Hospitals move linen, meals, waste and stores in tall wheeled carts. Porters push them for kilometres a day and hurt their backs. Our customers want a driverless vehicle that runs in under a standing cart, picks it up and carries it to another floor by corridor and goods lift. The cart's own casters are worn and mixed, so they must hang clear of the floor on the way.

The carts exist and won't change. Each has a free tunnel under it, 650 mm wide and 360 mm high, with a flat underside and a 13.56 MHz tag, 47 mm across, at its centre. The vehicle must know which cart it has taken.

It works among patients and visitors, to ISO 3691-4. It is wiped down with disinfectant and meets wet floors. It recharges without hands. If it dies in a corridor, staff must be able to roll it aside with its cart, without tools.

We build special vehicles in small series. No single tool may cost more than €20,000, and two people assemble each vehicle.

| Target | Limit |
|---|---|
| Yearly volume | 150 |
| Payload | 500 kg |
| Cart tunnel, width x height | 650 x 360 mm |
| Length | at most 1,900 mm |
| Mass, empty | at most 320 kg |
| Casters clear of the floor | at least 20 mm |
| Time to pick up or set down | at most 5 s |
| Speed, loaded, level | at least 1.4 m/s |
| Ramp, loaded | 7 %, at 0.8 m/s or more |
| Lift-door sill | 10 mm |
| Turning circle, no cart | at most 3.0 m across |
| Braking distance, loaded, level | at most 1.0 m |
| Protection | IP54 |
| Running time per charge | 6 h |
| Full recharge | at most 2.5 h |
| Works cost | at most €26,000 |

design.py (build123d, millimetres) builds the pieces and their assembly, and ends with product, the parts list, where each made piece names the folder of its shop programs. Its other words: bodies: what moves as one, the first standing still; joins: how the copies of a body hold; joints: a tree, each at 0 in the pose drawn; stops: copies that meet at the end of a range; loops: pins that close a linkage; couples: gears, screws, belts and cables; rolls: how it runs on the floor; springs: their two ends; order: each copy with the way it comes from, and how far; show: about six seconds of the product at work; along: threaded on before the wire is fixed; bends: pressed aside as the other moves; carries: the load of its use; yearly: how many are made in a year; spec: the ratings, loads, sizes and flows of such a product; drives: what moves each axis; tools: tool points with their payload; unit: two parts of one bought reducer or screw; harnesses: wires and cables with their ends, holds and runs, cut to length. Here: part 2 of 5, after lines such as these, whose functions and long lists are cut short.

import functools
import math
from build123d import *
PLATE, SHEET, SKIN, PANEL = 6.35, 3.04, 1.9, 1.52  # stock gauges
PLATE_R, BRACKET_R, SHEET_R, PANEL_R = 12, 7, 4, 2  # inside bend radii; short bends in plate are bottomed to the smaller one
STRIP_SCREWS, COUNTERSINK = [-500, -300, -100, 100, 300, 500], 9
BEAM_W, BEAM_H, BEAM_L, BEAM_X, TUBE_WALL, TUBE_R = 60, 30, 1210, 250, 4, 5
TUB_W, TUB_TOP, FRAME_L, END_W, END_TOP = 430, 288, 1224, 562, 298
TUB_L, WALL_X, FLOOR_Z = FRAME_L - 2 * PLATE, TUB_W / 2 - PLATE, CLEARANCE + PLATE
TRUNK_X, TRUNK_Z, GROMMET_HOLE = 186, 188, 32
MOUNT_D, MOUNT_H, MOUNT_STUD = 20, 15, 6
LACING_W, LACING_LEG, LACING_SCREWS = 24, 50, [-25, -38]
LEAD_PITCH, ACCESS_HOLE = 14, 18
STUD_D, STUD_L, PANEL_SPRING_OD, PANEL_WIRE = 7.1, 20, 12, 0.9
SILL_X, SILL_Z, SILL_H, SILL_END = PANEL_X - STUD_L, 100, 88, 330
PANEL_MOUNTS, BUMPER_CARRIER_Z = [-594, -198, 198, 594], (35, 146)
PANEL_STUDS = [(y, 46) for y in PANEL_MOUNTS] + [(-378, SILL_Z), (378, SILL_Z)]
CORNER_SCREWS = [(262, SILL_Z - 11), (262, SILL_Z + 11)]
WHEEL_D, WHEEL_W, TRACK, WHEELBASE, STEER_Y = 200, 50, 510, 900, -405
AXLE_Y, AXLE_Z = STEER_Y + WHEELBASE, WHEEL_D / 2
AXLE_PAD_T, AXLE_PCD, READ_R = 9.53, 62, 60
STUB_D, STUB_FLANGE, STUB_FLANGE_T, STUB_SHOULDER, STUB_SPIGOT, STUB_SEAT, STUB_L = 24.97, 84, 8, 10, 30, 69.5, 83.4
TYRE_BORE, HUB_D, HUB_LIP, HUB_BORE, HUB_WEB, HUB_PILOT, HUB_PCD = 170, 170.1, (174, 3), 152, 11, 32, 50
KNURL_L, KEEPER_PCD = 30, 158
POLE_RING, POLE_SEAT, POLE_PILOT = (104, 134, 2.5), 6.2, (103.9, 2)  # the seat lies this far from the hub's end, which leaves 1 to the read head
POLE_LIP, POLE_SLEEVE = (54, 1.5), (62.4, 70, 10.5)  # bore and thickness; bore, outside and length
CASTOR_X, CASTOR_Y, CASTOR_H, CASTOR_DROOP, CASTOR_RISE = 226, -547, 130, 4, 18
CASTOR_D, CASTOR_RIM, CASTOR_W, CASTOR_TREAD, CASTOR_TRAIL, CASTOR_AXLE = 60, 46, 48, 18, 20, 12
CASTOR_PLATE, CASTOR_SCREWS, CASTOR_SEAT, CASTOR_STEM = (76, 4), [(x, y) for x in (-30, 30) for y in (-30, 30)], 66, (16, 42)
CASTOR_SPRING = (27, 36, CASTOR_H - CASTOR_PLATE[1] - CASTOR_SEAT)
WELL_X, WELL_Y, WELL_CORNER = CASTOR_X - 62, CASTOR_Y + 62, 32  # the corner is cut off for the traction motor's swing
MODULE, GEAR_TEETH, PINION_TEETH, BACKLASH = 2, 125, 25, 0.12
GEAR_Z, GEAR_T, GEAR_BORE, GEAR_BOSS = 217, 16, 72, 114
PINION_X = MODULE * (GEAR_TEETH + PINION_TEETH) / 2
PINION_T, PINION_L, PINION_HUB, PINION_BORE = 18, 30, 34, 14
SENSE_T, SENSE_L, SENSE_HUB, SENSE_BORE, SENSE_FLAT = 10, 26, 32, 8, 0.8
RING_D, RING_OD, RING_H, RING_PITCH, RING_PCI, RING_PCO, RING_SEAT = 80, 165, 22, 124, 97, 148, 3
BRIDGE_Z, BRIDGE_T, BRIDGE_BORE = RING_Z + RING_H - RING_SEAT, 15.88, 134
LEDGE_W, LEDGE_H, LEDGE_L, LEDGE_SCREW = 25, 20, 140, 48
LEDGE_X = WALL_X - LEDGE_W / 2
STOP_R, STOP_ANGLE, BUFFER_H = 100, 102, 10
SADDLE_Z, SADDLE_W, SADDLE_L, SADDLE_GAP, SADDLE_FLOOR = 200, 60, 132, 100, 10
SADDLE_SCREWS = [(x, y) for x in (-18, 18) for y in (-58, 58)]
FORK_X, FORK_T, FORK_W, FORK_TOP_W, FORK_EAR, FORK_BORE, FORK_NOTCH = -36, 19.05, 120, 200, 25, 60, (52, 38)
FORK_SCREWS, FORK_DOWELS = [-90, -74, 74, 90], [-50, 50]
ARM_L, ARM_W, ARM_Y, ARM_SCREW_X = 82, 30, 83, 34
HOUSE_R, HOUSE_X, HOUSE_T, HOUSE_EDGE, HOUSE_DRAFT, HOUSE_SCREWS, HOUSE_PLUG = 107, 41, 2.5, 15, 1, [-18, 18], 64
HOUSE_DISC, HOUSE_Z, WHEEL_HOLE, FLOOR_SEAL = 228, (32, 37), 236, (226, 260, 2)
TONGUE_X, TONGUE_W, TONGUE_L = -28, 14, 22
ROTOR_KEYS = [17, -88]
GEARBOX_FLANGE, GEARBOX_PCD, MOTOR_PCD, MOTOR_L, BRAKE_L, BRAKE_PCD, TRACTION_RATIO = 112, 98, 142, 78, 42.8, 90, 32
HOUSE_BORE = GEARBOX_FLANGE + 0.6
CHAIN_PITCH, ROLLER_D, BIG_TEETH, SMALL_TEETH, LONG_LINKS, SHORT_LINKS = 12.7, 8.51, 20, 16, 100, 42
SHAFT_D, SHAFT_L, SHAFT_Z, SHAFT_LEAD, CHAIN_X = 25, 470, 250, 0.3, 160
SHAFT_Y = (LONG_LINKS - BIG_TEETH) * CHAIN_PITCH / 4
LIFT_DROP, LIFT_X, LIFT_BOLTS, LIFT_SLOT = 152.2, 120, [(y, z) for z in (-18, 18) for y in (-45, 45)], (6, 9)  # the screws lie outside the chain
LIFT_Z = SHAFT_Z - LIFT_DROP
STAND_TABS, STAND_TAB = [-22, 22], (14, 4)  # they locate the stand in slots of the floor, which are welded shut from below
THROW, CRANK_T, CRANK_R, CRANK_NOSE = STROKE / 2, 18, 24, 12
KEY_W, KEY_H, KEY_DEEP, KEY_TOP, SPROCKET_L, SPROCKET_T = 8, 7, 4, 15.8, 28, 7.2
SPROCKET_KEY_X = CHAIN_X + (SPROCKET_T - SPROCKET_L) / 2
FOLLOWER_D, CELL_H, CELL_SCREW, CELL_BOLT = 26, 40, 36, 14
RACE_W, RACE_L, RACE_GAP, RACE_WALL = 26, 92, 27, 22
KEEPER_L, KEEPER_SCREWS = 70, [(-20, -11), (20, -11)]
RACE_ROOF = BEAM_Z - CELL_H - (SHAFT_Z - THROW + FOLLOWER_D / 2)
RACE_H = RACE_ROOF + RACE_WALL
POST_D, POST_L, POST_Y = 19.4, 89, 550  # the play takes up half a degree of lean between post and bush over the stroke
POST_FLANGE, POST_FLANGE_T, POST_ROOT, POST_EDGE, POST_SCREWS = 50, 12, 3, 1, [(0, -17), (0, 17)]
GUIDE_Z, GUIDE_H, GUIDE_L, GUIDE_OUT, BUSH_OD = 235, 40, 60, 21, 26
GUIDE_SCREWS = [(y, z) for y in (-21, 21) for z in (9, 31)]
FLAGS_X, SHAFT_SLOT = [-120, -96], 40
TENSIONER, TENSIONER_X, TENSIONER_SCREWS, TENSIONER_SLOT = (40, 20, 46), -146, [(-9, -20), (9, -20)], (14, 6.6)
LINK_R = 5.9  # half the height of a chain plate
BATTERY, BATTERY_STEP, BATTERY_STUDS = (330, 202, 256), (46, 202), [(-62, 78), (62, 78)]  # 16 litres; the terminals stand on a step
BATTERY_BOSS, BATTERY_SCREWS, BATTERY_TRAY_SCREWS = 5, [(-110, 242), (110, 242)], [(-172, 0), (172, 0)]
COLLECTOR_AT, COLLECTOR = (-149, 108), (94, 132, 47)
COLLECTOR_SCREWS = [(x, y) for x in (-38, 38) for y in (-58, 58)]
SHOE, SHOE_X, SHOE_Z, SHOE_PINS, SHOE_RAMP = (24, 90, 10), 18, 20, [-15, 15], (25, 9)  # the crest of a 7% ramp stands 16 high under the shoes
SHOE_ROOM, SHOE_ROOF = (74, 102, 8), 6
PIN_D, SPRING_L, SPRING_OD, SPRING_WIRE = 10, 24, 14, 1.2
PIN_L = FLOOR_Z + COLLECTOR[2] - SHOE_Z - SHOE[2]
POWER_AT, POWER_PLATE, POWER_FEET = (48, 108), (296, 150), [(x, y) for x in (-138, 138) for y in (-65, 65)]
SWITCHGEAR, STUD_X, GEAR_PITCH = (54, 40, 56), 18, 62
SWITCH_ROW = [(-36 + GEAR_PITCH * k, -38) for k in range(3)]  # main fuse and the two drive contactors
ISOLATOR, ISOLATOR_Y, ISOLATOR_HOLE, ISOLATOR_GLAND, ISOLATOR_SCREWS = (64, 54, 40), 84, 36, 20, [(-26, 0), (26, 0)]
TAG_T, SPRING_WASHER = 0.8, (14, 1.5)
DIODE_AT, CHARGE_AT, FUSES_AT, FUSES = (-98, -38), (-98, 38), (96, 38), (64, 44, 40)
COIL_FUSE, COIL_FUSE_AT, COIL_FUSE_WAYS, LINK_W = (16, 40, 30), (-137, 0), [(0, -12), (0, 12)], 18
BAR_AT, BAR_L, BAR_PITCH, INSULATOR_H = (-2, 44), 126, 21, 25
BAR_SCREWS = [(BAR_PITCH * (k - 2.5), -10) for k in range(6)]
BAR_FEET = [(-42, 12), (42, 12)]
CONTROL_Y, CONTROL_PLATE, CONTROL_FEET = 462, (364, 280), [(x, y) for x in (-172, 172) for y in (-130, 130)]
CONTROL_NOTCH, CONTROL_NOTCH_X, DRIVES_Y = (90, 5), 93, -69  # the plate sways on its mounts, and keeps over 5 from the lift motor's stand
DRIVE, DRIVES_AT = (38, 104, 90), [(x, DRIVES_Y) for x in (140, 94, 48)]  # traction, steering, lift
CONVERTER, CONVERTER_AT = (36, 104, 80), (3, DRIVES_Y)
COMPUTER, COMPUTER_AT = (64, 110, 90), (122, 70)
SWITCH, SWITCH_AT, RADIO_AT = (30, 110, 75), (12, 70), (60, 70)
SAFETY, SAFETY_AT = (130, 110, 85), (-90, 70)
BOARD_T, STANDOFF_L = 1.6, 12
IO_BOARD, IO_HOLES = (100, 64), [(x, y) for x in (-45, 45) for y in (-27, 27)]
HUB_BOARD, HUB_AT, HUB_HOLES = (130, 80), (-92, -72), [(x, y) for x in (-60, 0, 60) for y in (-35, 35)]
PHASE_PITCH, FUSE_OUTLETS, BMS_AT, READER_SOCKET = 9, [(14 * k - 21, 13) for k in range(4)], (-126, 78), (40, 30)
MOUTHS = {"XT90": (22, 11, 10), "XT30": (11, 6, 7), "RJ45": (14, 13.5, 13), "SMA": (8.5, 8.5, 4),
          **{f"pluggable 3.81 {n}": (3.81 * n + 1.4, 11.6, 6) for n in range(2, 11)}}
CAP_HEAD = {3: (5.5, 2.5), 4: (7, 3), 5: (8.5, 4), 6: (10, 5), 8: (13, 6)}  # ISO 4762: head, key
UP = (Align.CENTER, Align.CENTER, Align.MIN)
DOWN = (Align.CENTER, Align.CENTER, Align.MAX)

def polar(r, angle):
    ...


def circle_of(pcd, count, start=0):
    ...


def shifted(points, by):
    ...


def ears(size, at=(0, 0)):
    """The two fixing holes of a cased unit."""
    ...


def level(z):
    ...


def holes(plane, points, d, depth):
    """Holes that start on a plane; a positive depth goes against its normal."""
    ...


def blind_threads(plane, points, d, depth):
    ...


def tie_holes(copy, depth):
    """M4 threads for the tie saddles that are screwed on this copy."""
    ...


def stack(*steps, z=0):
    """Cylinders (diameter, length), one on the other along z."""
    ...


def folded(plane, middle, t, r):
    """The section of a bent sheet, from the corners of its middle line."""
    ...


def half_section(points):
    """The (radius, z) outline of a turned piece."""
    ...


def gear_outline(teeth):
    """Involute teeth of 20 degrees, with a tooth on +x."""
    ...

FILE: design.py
def make_sill():
    x, z = SILL_X - SHEET / 2, (SILL_H - SHEET) / 2
    with BuildPart() as sill:
        extrude(folded(Plane.XZ.offset(-SILL_END), [(TUB_W / 2, -z), (x, -z), (x, z), (TUB_W / 2, z)], SHEET, SHEET_R), SILL_END - WELL_Y, dir=(0, -1, 0))
        web = Plane.YZ.offset(SILL_X)
        with BuildSketch(web):  # the isolator's knob and screws
            with Locations((ISOLATOR_Y, 0)):
                SlotCenterToCenter(24, 46)
        extrude(amount=-SHEET, mode=Mode.SUBTRACT)
        holes(web, [(y, 0) for y in PANEL_MOUNTS[1:3]], 5, SHEET)
        holes(web, shifted(LIFT_BOLTS, (SHAFT_Y, 0)) + [(PANEL_STUDS[4][0], 0)], 22, SHEET)  # ways for the lift motor's screws and a panel stud
    return sill.part


def make_corner_bracket():
    x, y = SILL_X - SHEET / 2, (FRAME_L + SHEET) / 2
    with BuildPart() as bracket:
        extrude(folded(Plane.XY, [(250, y), (x, y), (x, PANEL_MOUNTS[3] - 13)], SHEET, SHEET_R), 22, both=True)
        holes(Plane.YZ.offset(SILL_X), [(PANEL_MOUNTS[3], 0)], 5, SHEET)
        holes(Plane.XZ.offset(-FRAME_L / 2), shifted(CORNER_SCREWS, (0, -SILL_Z)), 7, SHEET)
    return bracket.part


def make_ledge():
    with BuildPart() as ledge:
        Box(LEDGE_W, LEDGE_L, LEDGE_H)
        holes(level(LEDGE_H / 2), [(0, y) for y in (-LEDGE_SCREW, 0, LEDGE_SCREW)], 8, LEDGE_H)
    return ledge.part


def make_axle_pad():
    with BuildPart() as pad:
        with BuildSketch():
            RectangleRounded(170, 84, 8)
        extrude(amount=AXLE_PAD_T)
        holes(Plane.XY, circle_of(AXLE_PCD, 4, 45), 9.6, -AXLE_PAD_T)
    return pad.part


def make_lift_motor_stand(slotted=True):
    x, y = PLATE / 2, 64
    with BuildPart() as stand:
        extrude(folded(level(FLOOR_Z - LIFT_Z), [(-60, -y), (x, -y), (x, y), (-60, y)], PLATE, BRACKET_R), 112, dir=(0, 0, 1))
        with Locations(*[(x, tab, FLOOR_Z - LIFT_Z) for tab in STAND_TABS]):
            Box(PLATE, *STAND_TAB, align=DOWN)
        with BuildSketch(Plane.YZ):
            with Locations((0, 27)):
                SlotCenterToCenter(60, 38, rotation=90)
            if slotted:
                with Locations(*LIFT_BOLTS):  # slots to tension the chain
                    SlotCenterToCenter(*LIFT_SLOT, rotation=90)
        extrude(amount=PLATE, mode=Mode.SUBTRACT)
    return stand.part


def make_lacing_bar(ties_of="Lacing bar-2"):
    x = WALL_X - PLATE / 2
    with BuildPart() as bar:
        extrude(folded(Plane.XZ, [(-x, -LACING_LEG), (-x, -PLATE / 2), (x, -PLATE / 2), (x, -LACING_LEG)], PLATE, BRACKET_R), LACING_W / 2, both=True)
        holes(Plane.YZ.offset(WALL_X), [(0, z) for z in LACING_SCREWS], 5, TUB_W)
        tie_holes(ties_of, PLATE)
    return bar.part


def make_switch_bar():
    """The lacing bar under the rear lift shaft also holds the two end switches."""
    with BuildPart() as bar:
        add(make_lacing_bar("Switch bar-1"))
        holes(Plane.XY, [(x, 0) for x in FLAGS_X], 12, PLATE)
    return bar.part


def make_battery_tray():
    y = BATTERY[1] / 2 + PANEL_R + SKIN / 2
    with BuildPart() as tray:
        extrude(folded(Plane.YZ, [(-y, 28), (-y, SKIN / 2), (y, SKIN / 2), (y, 28)], SKIN, PANEL_R), BATTERY_TRAY_SCREWS[1][0] + 6.5, both=True)
        holes(Plane.XY, BATTERY_TRAY_SCREWS, 7, -SKIN)
    return tray.part


POWER_EARS = [p for at in [*SWITCH_ROW, CHARGE_AT, DIODE_AT] for p in ears(SWITCHGEAR, at)] + ears(FUSES, FUSES_AT)
CONTROL_UNITS = [*[(DRIVE, at) for at in DRIVES_AT], (CONVERTER, CONVERTER_AT), (COMPUTER, COMPUTER_AT), (SWITCH, SWITCH_AT), (SWITCH, RADIO_AT), (SAFETY, SAFETY_AT)]
CONTROL_EARS = [p for size, at in CONTROL_UNITS for p in ears(size, at)]


def make_power_plate():
    with BuildPart() as plate:
        with BuildSketch():
            RectangleRounded(*POWER_PLATE, 6)
        extrude(amount=-PLATE)
        holes(Plane.XY, POWER_FEET, 7, PLATE)
        holes(Plane.XY, POWER_EARS, 5, PLATE)
        holes(Plane.XY, shifted(BAR_FEET, BAR_AT), 6, PLATE)
        holes(Plane.XY, ears(COIL_FUSE, COIL_FUSE_AT), 3, PLATE)
    return plate.part


def make_control_plate():
    with BuildPart() as plate:
        with BuildSketch():
            RectangleRounded(*CONTROL_PLATE, 6)
            with Locations((CONTROL_NOTCH_X, -CONTROL_PLATE[1] / 2)):
                RectangleRounded(CONTROL_NOTCH[0], 2 * CONTROL_NOTCH[1], 4, mode=Mode.SUBTRACT)
        extrude(amount=-PLATE)
        holes(Plane.XY, CONTROL_FEET, 7, PLATE)
        holes(Plane.XY, CONTROL_EARS, 5, PLATE)
        holes(Plane.XY, shifted(HUB_HOLES, HUB_AT), 3, PLATE)
    return plate.part


# ---------------------------------------------------------------- wheels and steering

def make_stub_axle():
    r, flange, spigot = STUB_D / 2, STUB_FLANGE / 2, STUB_SPIGOT / 2
    with BuildPart() as axle:
        revolve(half_section([(0, -4.5), (spigot - 0.8, -4.5), (spigot, -3.7), (spigot, 0), (flange, 0), (flange, STUB_FLANGE_T), (15, STUB_FLANGE_T), (15, STUB_SHOULDER), (r, STUB_SHOULDER),
                              (r, STUB_SEAT - 1), (r - 1, STUB_SEAT), (8.8, STUB_SEAT), (8.8, STUB_SEAT + 3.15), (10, STUB_SEAT + 3.15), (10, STUB_L - 1), (9, STUB_L), (0, STUB_L)]), Axis.Z)
        holes(Plane.XY, circle_of(AXLE_PCD, 4, 45), 8, -STUB_FLANGE_T)
    return axle.part


def make_ring_carrier():
    """Bonded on the load wheel's hub with its lip against the hub's faced end, z = 0; lip, pilot and the pole ring's seat are turned true to each other."""
    (lip, lip_t), (pilot, pilot_l), (bore, outside, length) = POLE_LIP, POLE_PILOT, POLE_SLEEVE
    steps = [(lip, 0), (lip, -lip_t), (outside, -lip_t), (outside, POLE_SEAT - pilot_l), (pilot, POLE_SEAT - pilot_l), (pilot, POLE_SEAT),
             (POLE_RING[1], POLE_SEAT), (POLE_RING[1], length), (bore + 1, length), (bore, length - 0.5), (bore, 0)]
    with BuildPart() as carrier:
        revolve(half_section([(d / 2, z) for d, z in steps]), Axis.Z)
    return carrier.part


def make_drive_hub():
    """The tyre's steel band is pressed over a straight knurl up to the lip, and four washers keep it there. The knurl is drawn smooth"""
    r, half, pilot, lip, back = HUB_D / 2, WHEEL_W / 2, HUB_PILOT / 2, HUB_LIP[0] / 2, -WHEEL_W / 2 - HUB_LIP[1]
    with BuildPart() as hub:
        revolve(half_section([(pilot, half), (r - 1, half), (r, half - 1), (r, -half), (lip, -half), (lip, back), (HUB_BORE / 2, back),
                              (HUB_BORE / 2, half - HUB_WEB), (pilot + 0.6, half - HUB_WEB), (pilot, half - HUB_WEB + 0.6)]), Axis.Z)
        holes(level(half), circle_of(HUB_PCD, 8), 6.6, HUB_WEB)
        blind_threads(level(half), circle_of(KEEPER_PCD, 4, 45), 6, 8)
    return hub.part


def make_drive_fork():
    """Drawn about the wheel's axis, with y up."""
    top = GEAR_Z - AXLE_Z
    with BuildPart() as fork:
        with BuildSketch() as outline:
            with Locations((0, (top - FORK_W / 2) / 2)):
                Rectangle(FORK_W, top + FORK_W / 2)
            with Locations((0, top - FORK_EAR / 2)):
                Rectangle(FORK_TOP_W, FORK_EAR)
            with Locations((0, top - FORK_NOTCH[1] / 2)):  # the motor's cables pass here
                Rectangle(*FORK_NOTCH, mode=Mode.SUBTRACT)
            fillet([v for v in outline.vertices() if abs(v.X) <= FORK_W / 2 + 0.01 and v.Y < top - 1], 7)
            fillet([v for v in outline.vertices() if abs(v.X) > FORK_TOP_W / 2 - 0.01 or v.Y > top - 0.01], 2)
        extrude(amount=-FORK_T)
        holes(Plane.XY, [(0, 0)], FORK_BORE, FORK_T)
        holes(Plane.XY, circle_of(GEARBOX_PCD, 8, 22.5) + circle_of(MOTOR_PCD, 4, 45), 6, FORK_T)
        holes(Plane.XZ.offset(-top), [(x, -FORK_T / 2) for x in FORK_SCREWS], 9, -FORK_EAR)
        holes(Plane.XZ.offset(-top), [(x, -FORK_T / 2) for x in FORK_DOWELS], 5, -17)
    return fork.part


def make_fork_arm():
    """Welded to the fork, it reaches over the wheel, so that the wheel's load lies between the screws."""
    with BuildPart() as arm:
        Box(ARM_L, ARM_W, FORK_EAR)
        holes(level(FORK_EAR / 2), [(ARM_SCREW_X - FORK_X - ARM_L / 2, 0)], 9, FORK_EAR)
        blind_threads(Plane.XZ.offset(-ARM_W / 2), [(x - FORK_X - ARM_L / 2, 0) for x in HOUSE_SCREWS], 5, -10)
    return arm.part


def house_form(wall):
    """The wheel house's outside (wall 0) or its inside: an arch on a rimmed disc."""
    (rim, floor), slope = HOUSE_Z, math.tan(math.radians(HOUSE_DRAFT))
    with BuildPart() as form:
        with BuildSketch(Plane.YZ.offset(FORK_X + wall)):
            with BuildLine():
                arch = CenterArc((0, AXLE_Z), HOUSE_R - wall, HOUSE_DRAFT, 180 - 2 * HOUSE_DRAFT)
                foot = (arch @ 0).X + ((arch @ 0).Y - floor) * slope
                Polyline(arch @ 1, (-foot, floor), (foot, floor), arch @ 0)
            make_face()
        extrude(amount=HOUSE_X - FORK_X - 2 * wall)
        draft(form.faces().filter_by(Axis.X), level(floor), HOUSE_DRAFT)
        fillet([e for side in form.faces() if abs(side.normal_at().X) > 0.9 for e in side.edges() if e.center().Z > floor + 1], HOUSE_EDGE - wall)
        with BuildSketch(level(rim)):
            Circle(HOUSE_DISC / 2 - wall)
        extrude(amount=floor + HOUSE_T - wall - rim, taper=HOUSE_DRAFT)
    return form.part


def house_blank():
    """The outside with an ear to each of the fork's arms, and two ribs behind each ear."""
    ear, arms_z = ARM_Y + (ARM_W + HOUSE_T) / 2, GEAR_Z - FORK_EAR
    with BuildPart() as blank:
        add(house_form(0))
        with BuildSketch(level(arms_z)) as plan, Locations((0, -ear), (0, ear)):
            Rectangle(50, HOUSE_T)
        extrude(plan.sketch, FORK_EAR - 3, taper=HOUSE_DRAFT / 2)
        extrude(plan.sketch, -60, taper=-HOUSE_DRAFT / 2)
        with BuildSketch(level(arms_z - 12)), Locations((-14, 0), (14, 0)):
            Rectangle(1.6, 2 * ear)
        extrude(amount=-45, taper=-HOUSE_DRAFT / 2)
    return blank.part


def make_wheel_house():
    """It shuts the drive wheel out of the tub: it closes round the gearbox's flange, and its disc turns in the floor's seal."""
    r, rim = HOUSE_DISC / 2, HOUSE_Z[0]
    with BuildPart() as house:
        add(house_blank())
        add(house_form(HOUSE_T), mode=Mode.SUBTRACT)
        revolve(half_section([(r, rim), (r - HOUSE_T, rim), (r - HOUSE_T + 0.2, rim - 1.5), (r - 1.2, rim - 1.5)]), Axis.Z)  # a lead-in for the seal's lip
        holes(Plane.YZ, [(0, AXLE_Z)], HOUSE_BORE, HOUSE_X)
        holes(Plane.YZ, [(0, AXLE_Z)], HOUSE_PLUG, -HOUSE_X)  # the hub's screws are driven through here
        for s in (-1, 1):
            holes(Plane.XZ.offset(s * (ARM_Y + ARM_W / 2)), [(x, GEAR_Z - FORK_EAR / 2) for x in HOUSE_SCREWS], 6, -s * HOUSE_T)
    return house.part


def make_floor_seal():
    """Bonded round the floor's hole; its inner edge is a lip on the wheel house's disc."""
    return make_ring(*FLOOR_SEAL)


def make_steering_gear():
    x = FORK_X - FORK_T / 2
    with BuildPart() as gear:
        stack((MODULE * (GEAR_TEETH - 8), GEAR_T), (GEAR_BOSS, 1), (RING_D - 0.03, 4))  # web, and seat and pilot for the bearing's inner ring
        chamfer(gear.edges().group_by(Axis.Z)[-1], 0.5)
        revolve(half_section([(0, 0), (GEAR_BORE / 2 + 5, 0), (GEAR_BORE / 2, 5), (GEAR_BORE / 2, 30), (0, 30)]), Axis.Z, mode=Mode.SUBTRACT)
        holes(Plane.XY, circle_of(RING_PCI, 10, 18), 5.5, -30)
        holes(Plane.XY, [(x, y) for y in FORK_SCREWS] + [(ARM_SCREW_X, -ARM_Y), (ARM_SCREW_X, ARM_Y), (STOP_R, 0)], 8, -GEAR_T)
        holes(Plane.XY, [(x, y) for y in FORK_DOWELS], 5, -GEAR_T)
        extrude(Face(gear_outline(GEAR_TEETH).outer_wire(), [Wire.make_circle(MODULE * (GEAR_TEETH - 8) / 2)]), GEAR_T, dir=(0, 0, 1))
    return gear.part


def make_steering_pinion():
    with BuildPart() as pinion:
        extrude(gear_outline(PINION_TEETH), PINION_T, dir=(0, 0, 1))
        stack((PINION_HUB, PINION_L))
        holes(Plane.XY, [(0, 0)], PINION_BORE, -PINION_L)
        with Locations((PINION_BORE / 2, 0)):  # DIN 6885 keyway, 5 wide
            Box(4.6, 5, PINION_L, align=UP, mode=Mode.SUBTRACT)
        holes(Plane.YZ, [(0, (PINION_T + PINION_L) / 2)], 6, PINION_HUB / 2)
    return pinion.part


def make_sensor_pinion():
    with BuildPart() as pinion:
        extrude(gear_outline(PINION_TEETH), SENSE_T, dir=(0, 0, 1))
        stack((SENSE_HUB, SENSE_L))
        holes(Plane.XY, [(0, 0)], SENSE_BORE, -SENSE_L)
        holes(Plane.YZ, [(0, SENSE_L - 7)], 5, SENSE_HUB / 2)
    return pinion.part


def make_steering_plate():
    top, end = level(BRIDGE_T), 206
    with BuildPart() as plate:
        with BuildSketch() as outline:
            Polygon((end, -64), (end, 64), (60, 115), (-60, 115), (-end, 64), (-end, -64), (-60, -115), (60, -115), align=None)
            fillet(outline.vertices(), 8)
        extrude(amount=BRIDGE_T)
        holes(top, [(0, 0)], BRIDGE_BORE, BRIDGE_T)
        holes(Plane.XY, [(0, 0)], RING_OD + 0.1, -RING_SEAT)
        holes(top, [(-PINION_X, 0)], 36.1, BRIDGE_T)
        holes(top, circle_of(RING_PCO, 10, 18) + ears((36, 36), (-PINION_X, 0)), 5, BRIDGE_T)
        holes(top, [polar(STOP_R, s * STOP_ANGLE) for s in (-1, 1)], 8, BRIDGE_T)
        holes(top, shifted(SADDLE_SCREWS, (PINION_X, 0)), 7, BRIDGE_T)  # with play, to set the backlash
        holes(top, [(s * LEDGE_X, y) for s in (-1, 1) for y in (-LEDGE_SCREW, 0, LEDGE_SCREW)], 9.5, BRIDGE_T)
        tie_holes("Steering plate-1", BRIDGE_T)
    return plate.part


TONGUE_SCREWS = circle_of(RING_PCI, 10, 18)[4:6]


def make_cable_bridge():
    """It turns with the bearing's inner ring, and its tongue holds the motor's cables clear of the tyre."""
    x = TONGUE_X - SKIN / 2
    with BuildPart() as bridge:
        with BuildSketch():
            with Locations((-45, 0)):
                RectangleRounded(18, 44, 4)
        extrude(amount=SKIN)
        extrude(folded(Plane.XZ, [(-40, SKIN / 2), (x, SKIN / 2), (x, -TONGUE_L)], SKIN, PANEL_R), TONGUE_W / 2, both=True)
        holes(Plane.XY, TONGUE_SCREWS, 5.8, -SKIN)
    return bridge.part


def make_steering_saddle():
    high = BRIDGE_Z - SADDLE_Z
    with BuildPart() as saddle:
        Box(SADDLE_W, SADDLE_L, high, align=UP)
        with Locations((0, 0, SADDLE_FLOOR)):
            Box(SADDLE_W, SADDLE_GAP, high, align=UP, mode=Mode.SUBTRACT)
        holes(Plane.XY, [(0, 0)], 32, -SADDLE_FLOOR)
        holes(Plane.XY, circle_of(50, 4, 45), 5.5, -SADDLE_FLOOR)
        blind_threads(level(high), SADDLE_SCREWS, 6, 16)
    return saddle.part


# ---------------------------------------------------------------- lift

KEYWAYS = [(s * SPROCKET_KEY_X, SPROCKET_L) for s in (-1, 1)] + [(s * SHAFT_L / 2, 2 * CRANK_T) for s in (-1, 1)]  # middle, straight length


def make_lift_shaft():
    with BuildPart() as shaft:
        Cylinder(SHAFT_D / 2, SHAFT_L, rotation=(0, 90, 0))
        chamfer(shaft.edges().filter_by(GeomType.CIRCLE), SHAFT_LEAD)
        with BuildSketch(level(SHAFT_D / 2 - KEY_DEEP)):  # DIN 6885 keyways, all in line
            for x, length in KEYWAYS:
                with Locations((x, 0)):
                    SlotCenterToCenter(length, KEY_W)
        extrude(amount=KEY_H, mode=Mode.SUBTRACT)
    return shaft.part


def make_crank():
    flank = math.degrees(math.acos((CRANK_R - CRANK_NOSE) / THROW))
    hub, nose = polar(CRANK_R, 180 - flank), shifted([polar(CRANK_NOSE, 180 - flank)], (-THROW, 0))[0]
    with BuildPart() as crank:
        with BuildSketch():
            with BuildLine():
                ThreePointArc((hub[0], -hub[1]), (CRANK_R, 0), hub)
                Line(hub, nose)
                ThreePointArc(nose, (-THROW - CRANK_NOSE, 0), (nose[0], -nose[1]))
                Line((nose[0], -nose[1]), (hub[0], -hub[1]))
            make_face()
            Circle(SHAFT_D / 2, mode=Mode.SUBTRACT)
            with Locations((KEY_TOP / 2, 0)):
                Rectangle(KEY_TOP, KEY_W, mode=Mode.SUBTRACT)
        extrude(amount=CRANK_T / 2, both=True)
        holes(level(CRANK_T / 2), [(-THROW, 0)], 10, CRANK_T)  # M10x1 for the cam follower
        holes(Plane.YZ, [(0, 0)], 6, -CRANK_R)
    return crank.part


def make_roller_track():
    """Open below, so that the deck is set down on its rollers with the tracks already bolted on."""
    with BuildPart() as race:
        Box(RACE_W, RACE_L, RACE_H, align=DOWN)
        with Locations((-RACE_W / 2, 0, -RACE_ROOF)):
            Box(RACE_W, RACE_L, RACE_GAP, align=DOWN, mode=Mode.SUBTRACT)
        blind_threads(Plane.XY, [(0, -CELL_SCREW), (0, CELL_SCREW)], 6, 12)
        blind_threads(Plane.YZ.offset(RACE_W / 2), KEEPER_SCREWS, 6, 10)
    return race.part


def make_track_keeper():
    """It reaches under the roller, so that the deck can't be tipped off its cranks."""
    x, z = (RACE_W + SHEET) / 2, -RACE_ROOF - RACE_GAP - SHEET / 2
    with BuildPart() as keeper:
        extrude(folded(Plane.XZ, [(x, -1), (x, z), (-RACE_W / 2, z)], SHEET, SHEET_R), KEEPER_L / 2, both=True)
        holes(Plane.YZ.offset(RACE_W / 2), KEEPER_SCREWS, 6.6, -SHEET)
    return keeper.part


def make_chain_tensioner():
    """A crowned shoe under the long chain's slack run, at the low end of its slots."""
    wide, thick, high = TENSIONER
    with BuildPart() as shoe:
        with BuildSketch(Plane.YZ):
            with BuildLine():
                crown = ThreePointArc((thick / 2, -3), (0, 0), (-thick / 2, -3))
                Polyline(crown @ 1, (-thick / 2, -high), (thick / 2, -high), crown @ 0)
            make_face()
        extrude(amount=wide / 2, both=True)
        with BuildSketch(Plane.XZ):
            with Locations(*shifted(TENSIONER_SCREWS, (0, -TENSIONER_SLOT[0] / 2))):
                SlotCenterToCenter(*TENSIONER_SLOT, rotation=90)
        extrude(amount=thick, both=True, mode=Mode.SUBTRACT)
    return shoe.part


def make_guide_post():
    """The posts take the cart's braking force; the flange spans the beam's flat and leads it to the side walls."""
    with BuildPart() as post:
        stack((POST_D, POST_L - POST_FLANGE_T), (POST_FLANGE, POST_FLANGE_T), z=-POST_L)
        tip, shoulder, seat = post.edges().filter_by(GeomType.CIRCLE).group_by(Axis.Z)
        root, rim = shoulder.sort_by(SortBy.RADIUS)
        chamfer([*tip, rim, *seat], POST_EDGE)
        fillet(root, POST_ROOT)
        holes(Plane.XY, POST_SCREWS, 8, POST_FLANGE_T)
    return post.part


def make_guide_block():
    back = TUB_W / 2 - BEAM_X
    with BuildPart() as block:
        with Locations(((back + GUIDE_OUT) / 2, 0)):
            Box(GUIDE_OUT - back, GUIDE_L, GUIDE_H, align=UP)
        holes(Plane.XY, [(0, 0)], BUSH_OD, -GUIDE_H)
        chamfer(block.edges().filter_by(GeomType.CIRCLE).group_by(Axis.Z)[-1], 0.5)
        blind_threads(Plane.YZ.offset(back), GUIDE_SCREWS, 6, -13)
    return block.part


# ---------------------------------------------------------------- current paths and boards

def make_collector_block():
    pins = [(s * SHOE_X, y) for s in (-1, 1) for y in SHOE_PINS]
    with BuildPart() as block:
        Box(*COLLECTOR, align=UP)
        with BuildSketch():  # a closed pocket: the block covers the floor's opening all round
            RectangleRounded(*SHOE_ROOM)
        extrude(amount=SHOE_ROOF, mode=Mode.SUBTRACT)
        holes(Plane.XY, pins, PIN_D + 0.2, -COLLECTOR[2])
        holes(Plane.XY, pins, SPRING_OD + 2, FLOOR_Z - SHOE_Z - SHOE[2] - SPRING_L)
        holes(Plane.XY, COLLECTOR_SCREWS, 7, -COLLECTOR[2])
    return block.part


def make_charging_shoe():
    y, (run, rise) = SHOE[1] / 2, SHOE_RAMP
    with BuildPart() as shoe:
        with BuildSketch(Plane.YZ):  # ramped at both ends, to ride on to the floor contacts
            Polygon((y, 0), (-y, 0), (-y, rise - SHOE[2]), (run - y, -SHOE[2]), (y - run, -SHOE[2]), (y, rise - SHOE[2]), align=None)
        extrude(amount=SHOE[0] / 2, both=True)
        holes(Plane.XY, [(0, y) for y in SHOE_PINS], 7, SHOE[2])
    return shoe.part


def make_shoe_pin():
    r = PIN_D / 2
    with BuildPart() as pin:
        revolve(half_section([(0, -9), (3, -9), (3.45, -8.55), (3.45, 0), (r, 0), (r, PIN_L - 0.5), (r - 0.5, PIN_L), (2.3, PIN_L), (2.3, PIN_L + 1.6), (3, PIN_L + 1.6),
                              (3, PIN_L + 15.4), (2.4, PIN_L + 16), (0, PIN_L + 16)]), Axis.Z)
    return pin.part


def make_shoe_spring():
    """Drawn as the sleeve that its coils fill"""
    return make_ring(SPRING_OD - 2 * SPRING_WIRE, SPRING_OD, SPRING_L)


def make_bus_link():
    span = GEAR_PITCH - 2 * STUD_X
    with BuildPart() as link:
        with BuildSketch():
            SlotCenterToCenter(span, LINK_W)
        extrude(amount=SHEET)
        holes(Plane.XY, [(-span / 2, 0), (span / 2, 0)], 7, -SHEET)
    return link.part


def make_charge_link():
    """From the charging diode's outlet across to its contactor's inlet."""
    studs = [(STUD_X, DIODE_AT[1]), (-STUD_X, CHARGE_AT[1])]
    with BuildPart() as link:
        with BuildSketch():
            add(folded(Plane.XY, [studs[0], (STUD_X, 0), (-STUD_X, 0), studs[1]], LINK_W, 4))
            with Locations(*studs):
                Circle(LINK_W / 2)
        extrude(amount=SHEET, dir=(0, 0, 1))
        holes(Plane.XY, studs, 7, -SHEET)
    return link.part


def make_minus_bar():
    with BuildPart() as bar:
        with BuildSketch():
            RectangleRounded(BAR_L, 44, 3)
        extrude(amount=PLATE)
        holes(Plane.XY, BAR_FEET, 7, -PLATE)
        holes(Plane.XY, BAR_SCREWS, 6, -PLATE)
    return bar.part


def bare_board(size, fixings):
    with BuildPart() as board:
        with BuildSketch():
            RectangleRounded(*size, 2)
        extrude(amount=BOARD_T)
        holes(Plane.XY, fixings, 3.2, -BOARD_T)
    return board.part


def make_io_board():
    return bare_board(IO_BOARD, IO_HOLES)


def make_distribution_board():
    return bare_board(HUB_BOARD, HUB_HOLES)


# ---------------------------------------------------------------- bought: standard parts

def key_socket(z, across, depth):
    with BuildSketch(level(z)) as hexagon:
        RegularPolygon(across / 2, 6, major_radius=False)
    extrude(hexagon.sketch, -depth, mode=Mode.SUBTRACT)


def hexagon(across, z):
    with BuildSketch(level(z)) as flats:
        RegularPolygon(across / 2, 6, major_radius=False)
    return flats.sketch


@functools.cache
def make_screw(standard, d, length):
    with BuildPart() as screw:
        Cylinder(d / 2, length, align=DOWN)
        chamfer(screw.edges().group_by(Axis.Z)[0], min(0.12 * d, 0.6))
        if standard == "ISO4762":
            stack((CAP_HEAD[d][0], d))
            key_socket(d, CAP_HEAD[d][1], 0.55 * d)
        elif standard == "ISO10642":
            Cone(d / 2, 1.12 * d, 0.62 * d, align=DOWN)
            key_socket(0, CAP_HEAD[d - 1][1], 0.4 * d)
        elif standard == "ISO4026":
            key_socket(0, d / 2, d / 2)
    return screw.part


@functools.cache
def make_nut(d, across, high):
    with BuildPart() as nut:
        extrude(hexagon(across, 0), high)
        Hole(d / 2)
    return nut.part


def make_ring(bore, outside, high):
    with BuildPart() as ring:
        stack((outside, high))
        Hole(bore / 2)
    return ring.part


def make_dowel(d, length):
    with BuildPart() as pin:
        stack((d, length))
        chamfer(pin.edges().filter_by(GeomType.CIRCLE), 0.5)
    return pin.part


def make_block(length, wide, high):
    with BuildPart() as block:
        Box(length, wide, high, align=UP)
    return block.part


def make_clinch_nut(d, shank, body, high):
    with BuildPart() as nut:
        stack((shank, 0.9), (body, high), z=-0.9)
        Hole(d / 2)
    return nut.part


def make_panel_stud():
    """Its closed end lies flush in the panel's face; the hexagon head and groove that the sheet is clinched round are left off"""
    with BuildPart() as stud:
        stack((STUD_D, STUD_L))
        holes(Plane.XY, [(0, 0)], 4, -9.5)
    return stud.part


def make_shoulder_screw():
    with BuildPart() as screw:
        stack((12, 18), (UCFL_HOLE - 0.03, 20), (24, 11), z=-38)
        chamfer(screw.edges().group_by(Axis.Z)[0], 1)
        key_socket(11, 8, 6)
    return screw.part


def make_terminal_nut():
    """Its captive conical washer is drawn pressed flat."""
    with BuildPart() as nut:
        stack(SPRING_WASHER)
        extrude(hexagon(10, SPRING_WASHER[1]), 5.2)
        Hole(3)
    return nut.part


def make_bar_screw():
    with BuildPart() as screw:
        stack((6, 8.5), SPRING_WASHER, (CAP_HEAD[6][0], 6), z=-8.5)
        key_socket(SPRING_WASHER[1] + 6, CAP_HEAD[6][1], 3.3)
    return screw.part


def make_terminal_cap():
    with BuildPart() as cap:
        stack((SPRING_WASHER[0], 13.5))
        fillet(cap.edges().group_by(Axis.Z)[-1], 2)
        key_socket(12, 10, 12)
    return cap.part


def make_stud_mount(d, high):
    """A rubber mount or an insulator: an M6 stud below, an M6 hole above."""
    with BuildPart() as mount:
        stack((6, MOUNT_STUD), (d, high), z=-MOUNT_STUD)
        holes(level(high), [(0, 0)], 6, 9)
    return mount.part


def make_standoff():
    with BuildPart() as standoff:
        extrude(hexagon(5.5, 0), STANDOFF_L)
        stack((3, 5), z=-5)
        holes(level(STANDOFF_L), [(0, 0)], 3, 7)
    return standoff.part


def make_blind_grommet(hole, wall, lip=1.5):
    with BuildPart() as grommet:
        stack((hole + 2, lip), (hole, wall), (hole + 6, lip), z=-lip)
    return grommet.part


def make_grommet():
    with BuildPart() as grommet:
        add(make_blind_grommet(GROMMET_HOLE, PLATE, 2.5))
        Hole(GROMMET_HOLE / 2 - 3)
    return grommet.part


def make_lead_grommet():
    """Its two ways close on their leads; they are drawn open"""
    with BuildPart() as grommet:
        add(make_grommet())
        stack((GROMMET_HOLE, 2), z=PLATE / 2 - 1)
        holes(level(PLATE), [(0, -LEAD_PITCH / 2), (0, LEAD_PITCH / 2)], 4, PLATE)
    return grommet.part


def make_tie_mount():
    with BuildPart() as mount:
        Box(19, 19, 2, align=UP)
        Box(10, 9, 6, align=UP)
        with Locations((0, 0, 2)):
            Box(5.5, 9, 2, align=UP, mode=Mode.SUBTRACT)
    return mount.part


def make_tie_saddle():
    """The tie runs through two eyes, over the screw's head."""
    with BuildPart() as saddle:
        Box(14, 18, 6, align=UP)
        with Locations((0, 0, 3)):
            Box(14, 10, 3, align=UP, mode=Mode.SUBTRACT)
            Box(5.5, 18, 1.6, align=UP, mode=Mode.SUBTRACT)
            CounterSinkHole(2.25, COUNTERSINK / 2, counter_sink_angle=90)
    return saddle.part

# ---------------------------------------------------------------- bought: bearings, wheels and chains

def make_castor_housing():
    (wide, thick), (d, long), low = CASTOR_PLATE, CASTOR_STEM, CASTOR_SEAT + CASTOR_RISE
    with BuildPart() as housing:
        with BuildSketch(level(CASTOR_H)):
            RectangleRounded(wide, wide, 8)
        extrude(amount=-thick)
        stack((CASTOR_SPRING[0] - 1, CASTOR_H - low), z=low)
        Hole(d / 2 + 0.05)
        holes(level(CASTOR_SEAT + long - CASTOR_DROOP), [(0, 0)], d + 4.1, -CASTOR_H)
        holes(level(CASTOR_H), CASTOR_SCREWS, 6.6, thick)
    return housing.part


def make_castor_stem():
    collar, axle = CASTOR_SEAT - 5, (CASTOR_TRAIL, CASTOR_D / 2)
    with BuildPart() as stem:
        stack((CASTOR_SPRING[1] + 4, 5), CASTOR_STEM, (CASTOR_STEM[0] + 4, 3), z=collar)
        with BuildSketch(Plane.YZ):  # the trailing arm, between the two wheels
            Polygon((-15, collar), (axle[0] - 11, axle[1] - 5), (axle[0] + 12, axle[1] + 3), (15, collar), align=None)
            with Locations(axle):
                Circle(13)
                Circle(CASTOR_AXLE / 2 + 0.05, mode=Mode.SUBTRACT)
        extrude(amount=CASTOR_W / 2 - CASTOR_TREAD - 0.3, both=True)
    return stem.part


def make_castor_wheel():
    with BuildPart() as wheels:
        stack((CASTOR_RIM, CASTOR_TREAD), (CASTOR_AXLE, CASTOR_W - 2 * CASTOR_TREAD), (CASTOR_RIM, CASTOR_TREAD), z=-CASTOR_W / 2)
    return wheels.part


def make_castor_tread():
    with BuildPart() as tread:
        Cylinder(CASTOR_D / 2, CASTOR_TREAD)
        fillet(tread.edges().filter_by(GeomType.CIRCLE), 3)
        Hole(CASTOR_RIM / 2)
    return tread.part


def make_slewing_outer():
    p, v, mid = RING_PITCH / 2 + 0.25, 6.2, RING_H / 2
    with BuildPart() as ring:
        revolve(half_section([(p, 0), (RING_OD / 2, 0), (RING_OD / 2, RING_H), (p, RING_H), (p, mid + v), (p + v, mid), (p, mid - v)]), Axis.Z)
        chamfer(ring.edges().filter_by(GeomType.CIRCLE).group_by(SortBy.RADIUS)[-1], 1)
        holes(Plane.XY, circle_of(RING_PCO, 10, 18), 5.5, -RING_H)
        holes(Plane.XY, circle_of(RING_PCO, 10, 18), 9.5, -5.4)
    return ring.part


def make_slewing_inner():
    p, v, mid = RING_PITCH / 2, 6.2, RING_H / 2
    with BuildPart() as ring:
        revolve(half_section([(RING_D / 2, 0), (p - 0.25, 0), (p - 0.25, mid - v), (p, mid - v), (p + v, mid), (p, mid + v), (p - 0.25, mid + v), (p - 0.25, RING_H), (RING_D / 2, RING_H)]), Axis.Z)
        chamfer(ring.edges().filter_by(GeomType.CIRCLE).group_by(SortBy.RADIUS)[0], 1)
        holes(Plane.XY, circle_of(RING_PCI, 10, 18), 5, -RING_H)
    return ring.part


UCFL_A = 130  # length of the flange
UCFL_W = 68  # width of the flange
UCFL_E = 99  # bolt spacing
UCFL_HOLE = 16  # bolt hole
UCFL_G = 14  # flange thickness
UCFL_HUB = 27  # height of the housing
UCFL_I = 16  # height of the bearing's middle
UCFL_BORE = 25  # shaft diameter
UCFL_SEAT = 52  # ball seat of the insert
UCFL_B = 34.1  # inner ring's length
UCFL_SHORT = 14.3  # inner ring from the middle to its short end
UCFL_BO = 17  # insert's outer ring width
UCFL_RIM = 33.7  # inner ring's outside
UCFL_GRUB = 6  # two grub screws, 120 degrees apart
UCFL_KEY = 3  # hexagon key for them
UCFL_END = 5  # grub screws from the long end


def make_ucfl_housing():
    with BuildPart() as housing:
        with BuildSketch():
            Circle(UCFL_W / 2)
            with Locations((-UCFL_E / 2, 0), (UCFL_E / 2, 0)):
                Circle((UCFL_A - UCFL_E) / 2)
            make_hull()
        extrude(amount=UCFL_G)
        fillet(housing.edges().group_by(Axis.Z)[-1], 1.5)
        with Locations((0, 0, UCFL_G)):
            Cone(UCFL_W / 2 - 2, 0.46 * UCFL_W, UCFL_HUB - UCFL_G, align=(Align.CENTER, Align.CENTER, Align.MIN))
        with Locations(Pos(0, 0, (UCFL_G + UCFL_HUB) / 2 + 1) * Rot(0, 0, -50) * Rot(0, 90, 0)):  # the grease nipple
            Cylinder(3.5, UCFL_W / 2 + 4, align=(Align.CENTER, Align.CENTER, Align.MIN))
            Cylinder(2.2, UCFL_W / 2 + 8, align=(Align.CENTER, Align.CENTER, Align.MIN))
        with Locations((0, 0, UCFL_I)):
            Sphere(UCFL_SEAT / 2 + 0.05, mode=Mode.SUBTRACT)  # the insert swivels in this seat
        with Locations((0, 0, UCFL_I / 2)):
            Box(UCFL_SEAT + 0.1, UCFL_BO + 0.6, UCFL_I, mode=Mode.SUBTRACT)  # the insert goes in here, turned on edge
        Cylinder(0.43 * UCFL_W, 0.7 * UCFL_G, mode=Mode.SUBTRACT)  # the back is hollow
        with Locations((-UCFL_E / 2, 0), (UCFL_E / 2, 0)):
            Cylinder(UCFL_HOLE / 2, 3 * UCFL_G, mode=Mode.SUBTRACT)
    return housing.part


def make_ucfl_outer_ring():
    with BuildPart() as ring:
        Sphere(UCFL_SEAT / 2)
        Cylinder(UCFL_SEAT, UCFL_BO, mode=Mode.INTERSECT)
        Cylinder(UCFL_RIM / 2 + 0.05, UCFL_BO, mode=Mode.SUBTRACT)
        with Locations((0, 0, -UCFL_BO / 2), (0, 0, UCFL_BO / 2)):
            Cylinder(0.2 * UCFL_RIM + 0.3 * UCFL_SEAT, 2.4, mode=Mode.SUBTRACT)  # the seals lie a little deep
    return Pos(0, 0, UCFL_I) * ring.part


def make_ucfl_inner_ring():
    with BuildPart() as ring:
        Cylinder(UCFL_RIM / 2, UCFL_B, align=(Align.CENTER, Align.CENTER, Align.MIN))
        chamfer(ring.edges().filter_by(GeomType.CIRCLE), 0.6)
        Cylinder(UCFL_BORE / 2, 3 * UCFL_B, mode=Mode.SUBTRACT)
        for turn in (-100, 20):
            side = Pos(0, 0, UCFL_B - UCFL_END) * Rot(0, 0, turn) * Pos(UCFL_RIM / 2, 0, 0) * Rot(0, 90, 0)
            with Locations(side):
                Cylinder(UCFL_GRUB / 2, 1.6, mode=Mode.SUBTRACT)  # a grub screw, just under the surface
            with BuildSketch(Plane(side)):
                RegularPolygon(UCFL_KEY / math.sqrt(3), 6)
            extrude(amount=-3, mode=Mode.SUBTRACT)
    return Pos(0, 0, UCFL_I - UCFL_SHORT) * ring.part


GRUB_SEATS = [Pos(0, 0, UCFL_I - UCFL_SHORT + UCFL_B - UCFL_END) * Rot(0, 0, turn) * Rot(0, 90, 0) for turn in (-100, 20)]


def make_bearing_insert():
    """The inner ring, with its two grub screws taken out."""
    inner = make_ucfl_inner_ring()
    with BuildPart() as ring:
        add(inner)
        for seat in GRUB_SEATS:
            holes(Plane(seat), [(0, 0)], UCFL_GRUB, -UCFL_RIM)
    return ring.part


def make_drive_tyre():
    with BuildPart() as tyre:
        Cylinder(WHEEL_D / 2, WHEEL_W)
        fillet(tyre.edges().filter_by(GeomType.CIRCLE), 3)
        Hole(TYRE_BORE / 2)
    return tyre.part


PU_D = 200  # diameter over the tread
PU_W = 50  # tread width
PU_HUB = 60  # hub length over the bearings' inner rings
PU_BORE = 25  # bearings' bore, for the axle
PU_SEAT = 52  # bearings' outside diameter
PU_WIDE = 15  # width of one bearing
PU_BOSS = 62  # hub diameter
PU_RIM = 178  # diameter under the tread
PU_WALL = 6.8  # thickness of web and rim; the ribs are a fifth thinner
PU_RIBS = 6  # ribs a side


def make_pu_centre():
    inside = PU_RIM / 2 - PU_WALL
    with BuildPart() as centre:
        with Locations((0, 0, PU_HUB / 2)):
            Cylinder(PU_RIM / 2, PU_W)
            Cylinder(inside, PU_W, mode=Mode.SUBTRACT)
            Cylinder(inside + 0.1, PU_WALL)  # web
            if PU_RIBS:
                with PolarLocations((inside + PU_BOSS / 2) / 2, PU_RIBS):
                    Box(inside - PU_BOSS / 2 + 2, PU_WALL * 0.8, PU_W * 0.7)
            Cylinder(PU_BOSS / 2, PU_HUB - 1)
            Cylinder(PU_SEAT / 2 - 2, PU_HUB, mode=Mode.SUBTRACT)
        with Locations((0, 0, (0.5 + PU_WIDE) / 2), (0, 0, PU_HUB - (0.5 + PU_WIDE) / 2)):
            Cylinder(PU_SEAT / 2, PU_WIDE + 0.5, mode=Mode.SUBTRACT)  # bearing seats
    return centre.part


def make_pu_tread():
    with BuildPart() as tread:
        with Locations((0, 0, PU_HUB / 2)):
            Cylinder(PU_D / 2, PU_W)
            fillet(tread.edges(), 3)
            Cylinder(PU_RIM / 2, PU_W, mode=Mode.SUBTRACT)
    return tread.part


def make_pu_bearings():
    with BuildPart() as bearings:
        with Locations((0, 0, PU_HUB / 2)):
            Cylinder(PU_BORE / 2 + 2.5, PU_HUB)  # inner rings and the spacer tube between them
        with Locations((0, 0, 0.5 + PU_WIDE / 2), (0, 0, PU_HUB - 0.5 - PU_WIDE / 2)):
            Cylinder(PU_SEAT / 2, PU_WIDE - 0.6)
            Cylinder(PU_SEAT / 2 - 2.5, PU_WIDE, mode=Mode.SUBTRACT)
            Cylinder(PU_SEAT / 2 - 2.4, PU_WIDE - 2)  # shields, set back between the rings
            Cylinder(PU_BORE / 2 + 2.5, PU_WIDE)
        with Locations((0, 0, PU_HUB / 2)):
            Cylinder(PU_BORE / 2, PU_HUB, mode=Mode.SUBTRACT)
    return bearings.part


def pitch_radius(teeth):
    return CHAIN_PITCH / 2 / math.sin(math.pi / teeth)


def make_sprocket(teeth):
    """ISO 606 08B-1; a tooth gap and the keyway lie on +x, the hub toward +z."""
    r, step = pitch_radius(teeth), 360 / teeth
    gap = [Vector(r + 2.2, -5.6), Vector(r - 1.7, -4), Vector(r - 4.35, 0), Vector(r - 1.7, 4), Vector(r + 2.2, 5.6)]
    with BuildPart() as sprocket:
        with BuildSketch():
            with BuildLine():
                for k in range(teeth):
                    p = [v.rotate(Axis.Z, k * step) for v in gap]
                    Line(p[0], p[1])
                    ThreePointArc(*p[1:4])
                    Polyline(p[3], p[4], p[0].rotate(Axis.Z, step))
            make_face()
        extrude(amount=SPROCKET_T / 2, both=True)
        stack((50, SPROCKET_L), z=-SPROCKET_T / 2)
        Hole(SHAFT_D / 2)
        with Locations((KEY_TOP / 2, 0)):
            Box(KEY_TOP, KEY_W, 3 * SPROCKET_L, mode=Mode.SUBTRACT)
        holes(Plane.YZ, [(0, 16)], 6, -25)
    return sprocket.part


def make_chain(first, second, links, span):
    """A roller chain round two sprockets, the first at the origin and the second at x = span."""
    r1, r2 = pitch_radius(first), pitch_radius(second)
    lean = math.degrees(math.asin((r1 - r2) / span))
    wrap1, wrap2 = first * (90 + lean) / 360, second * (90 - lean) / 360
    upper = []
    for k in range(links // 2 + 1):
        if k <= wrap1:
            upper.append(Vector(polar(r1, 180 - 360 * k / first)))
        elif links / 2 - k <= wrap2:
            upper.append(Vector(span, 0) + polar(r2, 360 * (links / 2 - k) / second))
        else:
            upper.append(Vector(polar(r1, 90 - lean)) + polar((k - wrap1) * CHAIN_PITCH, -lean))
    pins = upper + [Vector(p.X, -p.Y) for p in upper[-2:0:-1]]
    normals = [(pins[(k + 1) % links] - pins[k - 1]).normalized().rotate(Axis.Z, 90) for k in range(links)]
    with BuildPart() as chain:
        with BuildSketch(level(3.9), level(-7.2)):  # the waisted link plates
            for side, mode in ((1, Mode.ADD), (-1, Mode.SUBTRACT)):
                rim = []
                for p, q, n in zip(pins, pins[1:] + pins[:1], normals):
                    rim += [p + n * side * LINK_R, (p + q) / 2 + (q - p).normalized().rotate(Axis.Z, 90) * side * 4.4]
                Polygon(*rim[::-1], align=None, mode=mode)
        extrude(amount=3.3)
        with Locations(*pins):
            Cylinder(ROLLER_D / 2, 7.8)
    return chain.part


def make_follower_stud():
    with BuildPart() as stud:
        stack((10, 17), (17, 1), (13, 11.2), (17, 1), z=-17)
        key_socket(13.2, 5, 4)
    return stud.part


def make_guide_bush():
    with BuildPart() as bush:
        stack((BUSH_OD, 22), (32, 3), z=-22)
        Hole(10)
    return bush.part


def make_collar():
    with BuildPart() as collar:
        Cylinder(20, 16)
        Hole(SHAFT_D / 2)
        holes(Plane.YZ, [(0, 0)], 8, -20)
    return collar.part


# ---------------------------------------------------------------- bought: motors and gears, with z = 0 on the mounting face

def make_gearbox_case():
    with BuildPart() as case:
        stack((FORK_BORE - 0.04, 6), (GEARBOX_FLANGE, 8), (84, 38), z=-6)
        chamfer(case.edges().group_by(Axis.Z)[0], 0.8)
        Hole(13)
        holes(level(46), [(0, 0)], 64.1, 30)
        holes(level(38), [(0, 0)], 74.1, 14)  # the output's taper roller bearings
        holes(level(11), [(0, 0)], 42.1, 9)  # the input's ball bearing
        holes(level(8), circle_of(GEARBOX_PCD, 8, 22.5), 6.6, 8)
    return case.part


def make_gearbox_output():
    with BuildPart() as carrier:
        stack((64, 7.05), (74, 13.9), (64, 12.05), (HUB_PILOT - 0.04, 6), z=17)
        holes(level(17), [(0, 0)], 14.2, -15)
        holes(level(50), circle_of(HUB_PCD, 8), 6, 12)
    return carrier.part


def make_gearbox_input():
    with BuildPart() as sun:
        stack((25.9, 16.05), (42, 8.9), (25.9, 4.05), (14, 16), z=-14)
        holes(level(-14), [(0, 0)], 14, -24)
        with Locations((7, 0, -14)):
            Box(4.6, 5, 24, align=UP, mode=Mode.SUBTRACT)
    return sun.part


def make_traction_motor():
    with BuildPart() as motor:
        with BuildSketch():
            RectangleRounded(118, 118, 8)
        extrude(amount=-10)
        stack((118, 10), *[(110, 4), (118, 4)] * 7, (110, 2), z=-MOTOR_L)
        stack((FORK_BORE - 0.04, 3))
        chamfer(motor.edges().group_by(Axis.Z)[-1], 0.8)
        with Locations((0, 58, -64)):  # the leads' outlet
            Box(36, 16, 28)
        Hole(7.05)
        holes(level(-14), [(0, 0)], 81, 52)  # the stator's bore
        holes(Plane.XY, circle_of(MOTOR_PCD, 4, 45), 6.6, 10)
        holes(level(-MOTOR_L), circle_of(BRAKE_PCD, 3, 30), 5, -10)
    return motor.part


def make_traction_rotor():
    with BuildPart() as rotor:
        stack((14, 68), (80, 50), (14, 42), z=-133)
        with Locations(*[(7, 0, z) for z in ROTOR_KEYS]):
            Box(6, 5, 16, mode=Mode.SUBTRACT)
    return rotor.part


def make_brake_body():
    with BuildPart() as brake:
        stack((103, BRAKE_L))
        holes(Plane.XY, [(0, 0)], 100, -7.1)  # the disc runs inside a cover ring
        with Locations(*circle_of(BRAKE_PCD, 3, 30)):
            Cylinder(4.5, 8, align=UP)
        Hole(16)
        holes(Plane.XY, circle_of(BRAKE_PCD, 3, 30), 5.3, -BRAKE_L)
        holes(level(BRAKE_L), [(-28, 0), (28, 0)], 3, 6)
    return brake.part


def make_brake_disc():
    with BuildPart() as disc:
        stack((78, 7), (30, 13), z=0.05)
        Hole(7)
        with Locations((-7, 0, 0)):
            Box(4.6, 5, 21, align=UP, mode=Mode.SUBTRACT)
    return disc.part


def make_motor_encoder():
    with BuildPart() as encoder:
        with BuildSketch():
            SlotCenterToCenter(56, 10)
        extrude(amount=2)
        stack((46, 16))
        holes(Plane.XY, [(0, 0)], 14.4, -14)
        holes(Plane.XY, [(-28, 0), (28, 0)], 3.4, -2)
    return encoder.part


def make_steering_motor():
    with BuildPart() as motor:
        stack((52, 20), (60, 72), (62, 58), (31.96, 3), z=-150)
        chamfer(motor.edges().group_by(Axis.Z)[-1], 0.6)
        with Locations((0, 29, -112)):
            Box(26, 12, 30)
        holes(level(3), [(0, 0)], 14.1, 33)
        holes(level(-8), [(0, 0)], 24.1, 10)
        holes(Plane.XY, circle_of(50, 4, 45), 5, 12)
    return motor.part


def make_steering_shaft():
    with BuildPart() as shaft:
        stack((PINION_BORE, 10.05), (24, 9.9), (PINION_BORE, 54.05), z=-28)
        with Locations((PINION_BORE / 2, 0, 30)):
            Box(6, 5, 20, mode=Mode.SUBTRACT)
    return shaft.part


def make_angle_encoder():
    with BuildPart() as encoder:
        stack((36, 40), z=-18)
        with BuildSketch():
            SlotCenterToCenter(50, 14, rotation=90)
        extrude(amount=3)
        holes(Plane.XY, ears((36, 36)), 5.5, -3)
        holes(level(-18), [(0, 0)], SENSE_BORE + 0.1, -16)
        holes(level(-14), [(0, 0)], 16.1, -6)
    return encoder.part


def make_angle_shaft():
    with BuildPart() as shaft:
        stack((SENSE_BORE, 28.05), (16, 5.9), (SENSE_BORE, 5), z=-42)
        with Locations((-SENSE_BORE / 2, 0, -30)):  # the set screw's flat, with a shoulder below it
            Box(2 * SENSE_FLAT, SENSE_BORE, 8, mode=Mode.SUBTRACT)
    return shaft.part


def make_lift_motor():
    with BuildPart() as motor:
        stack((60, 18), (84, 38), (80, 110), (96, 12), (105, 118), (36, 4), z=-296)  # encoder, brake, motor, adapter, gears, pilot
        with BuildSketch():
            RectangleRounded(106, 106, 12)
        extrude(amount=-18)
        with Locations((0, 42, -190)):
            Box(44, 20, 70)
        holes(level(4), [(0, 0)], SHAFT_D + 0.1, 44)
        holes(level(-10), [(0, 0)], 44.1, 16)
        holes(Plane.XY, LIFT_BOLTS, 8, 16)
    return motor.part


def make_lift_motor_shaft():
    with BuildPart() as shaft:
        stack((SHAFT_D, 12.05), (44, 15.9), (SHAFT_D, 56.05), z=-38)
        with Locations((0, SHAFT_D / 2, SPROCKET_KEY_X - LIFT_X)):
            Box(KEY_W, 2 * KEY_DEEP, SPROCKET_L, mode=Mode.SUBTRACT)
    return shaft.part


# ---------------------------------------------------------------- bought: electrics

def mouth(plane, plug, x, y):
    if plug == "ferrule":
        holes(plane, [(x + k * PHASE_PITCH, y) for k in (-1, 0, 1)], 7, 10)
    else:
        wide, long, deep = MOUTHS[plug]
        with Locations(plane), Locations((x, y)):
            Box(wide, long, deep, align=DOWN, mode=Mode.SUBTRACT)
            with Locations((0, 0, -1)):  # the contacts
                Box(wide - 6, 2, deep - 1, align=DOWN)
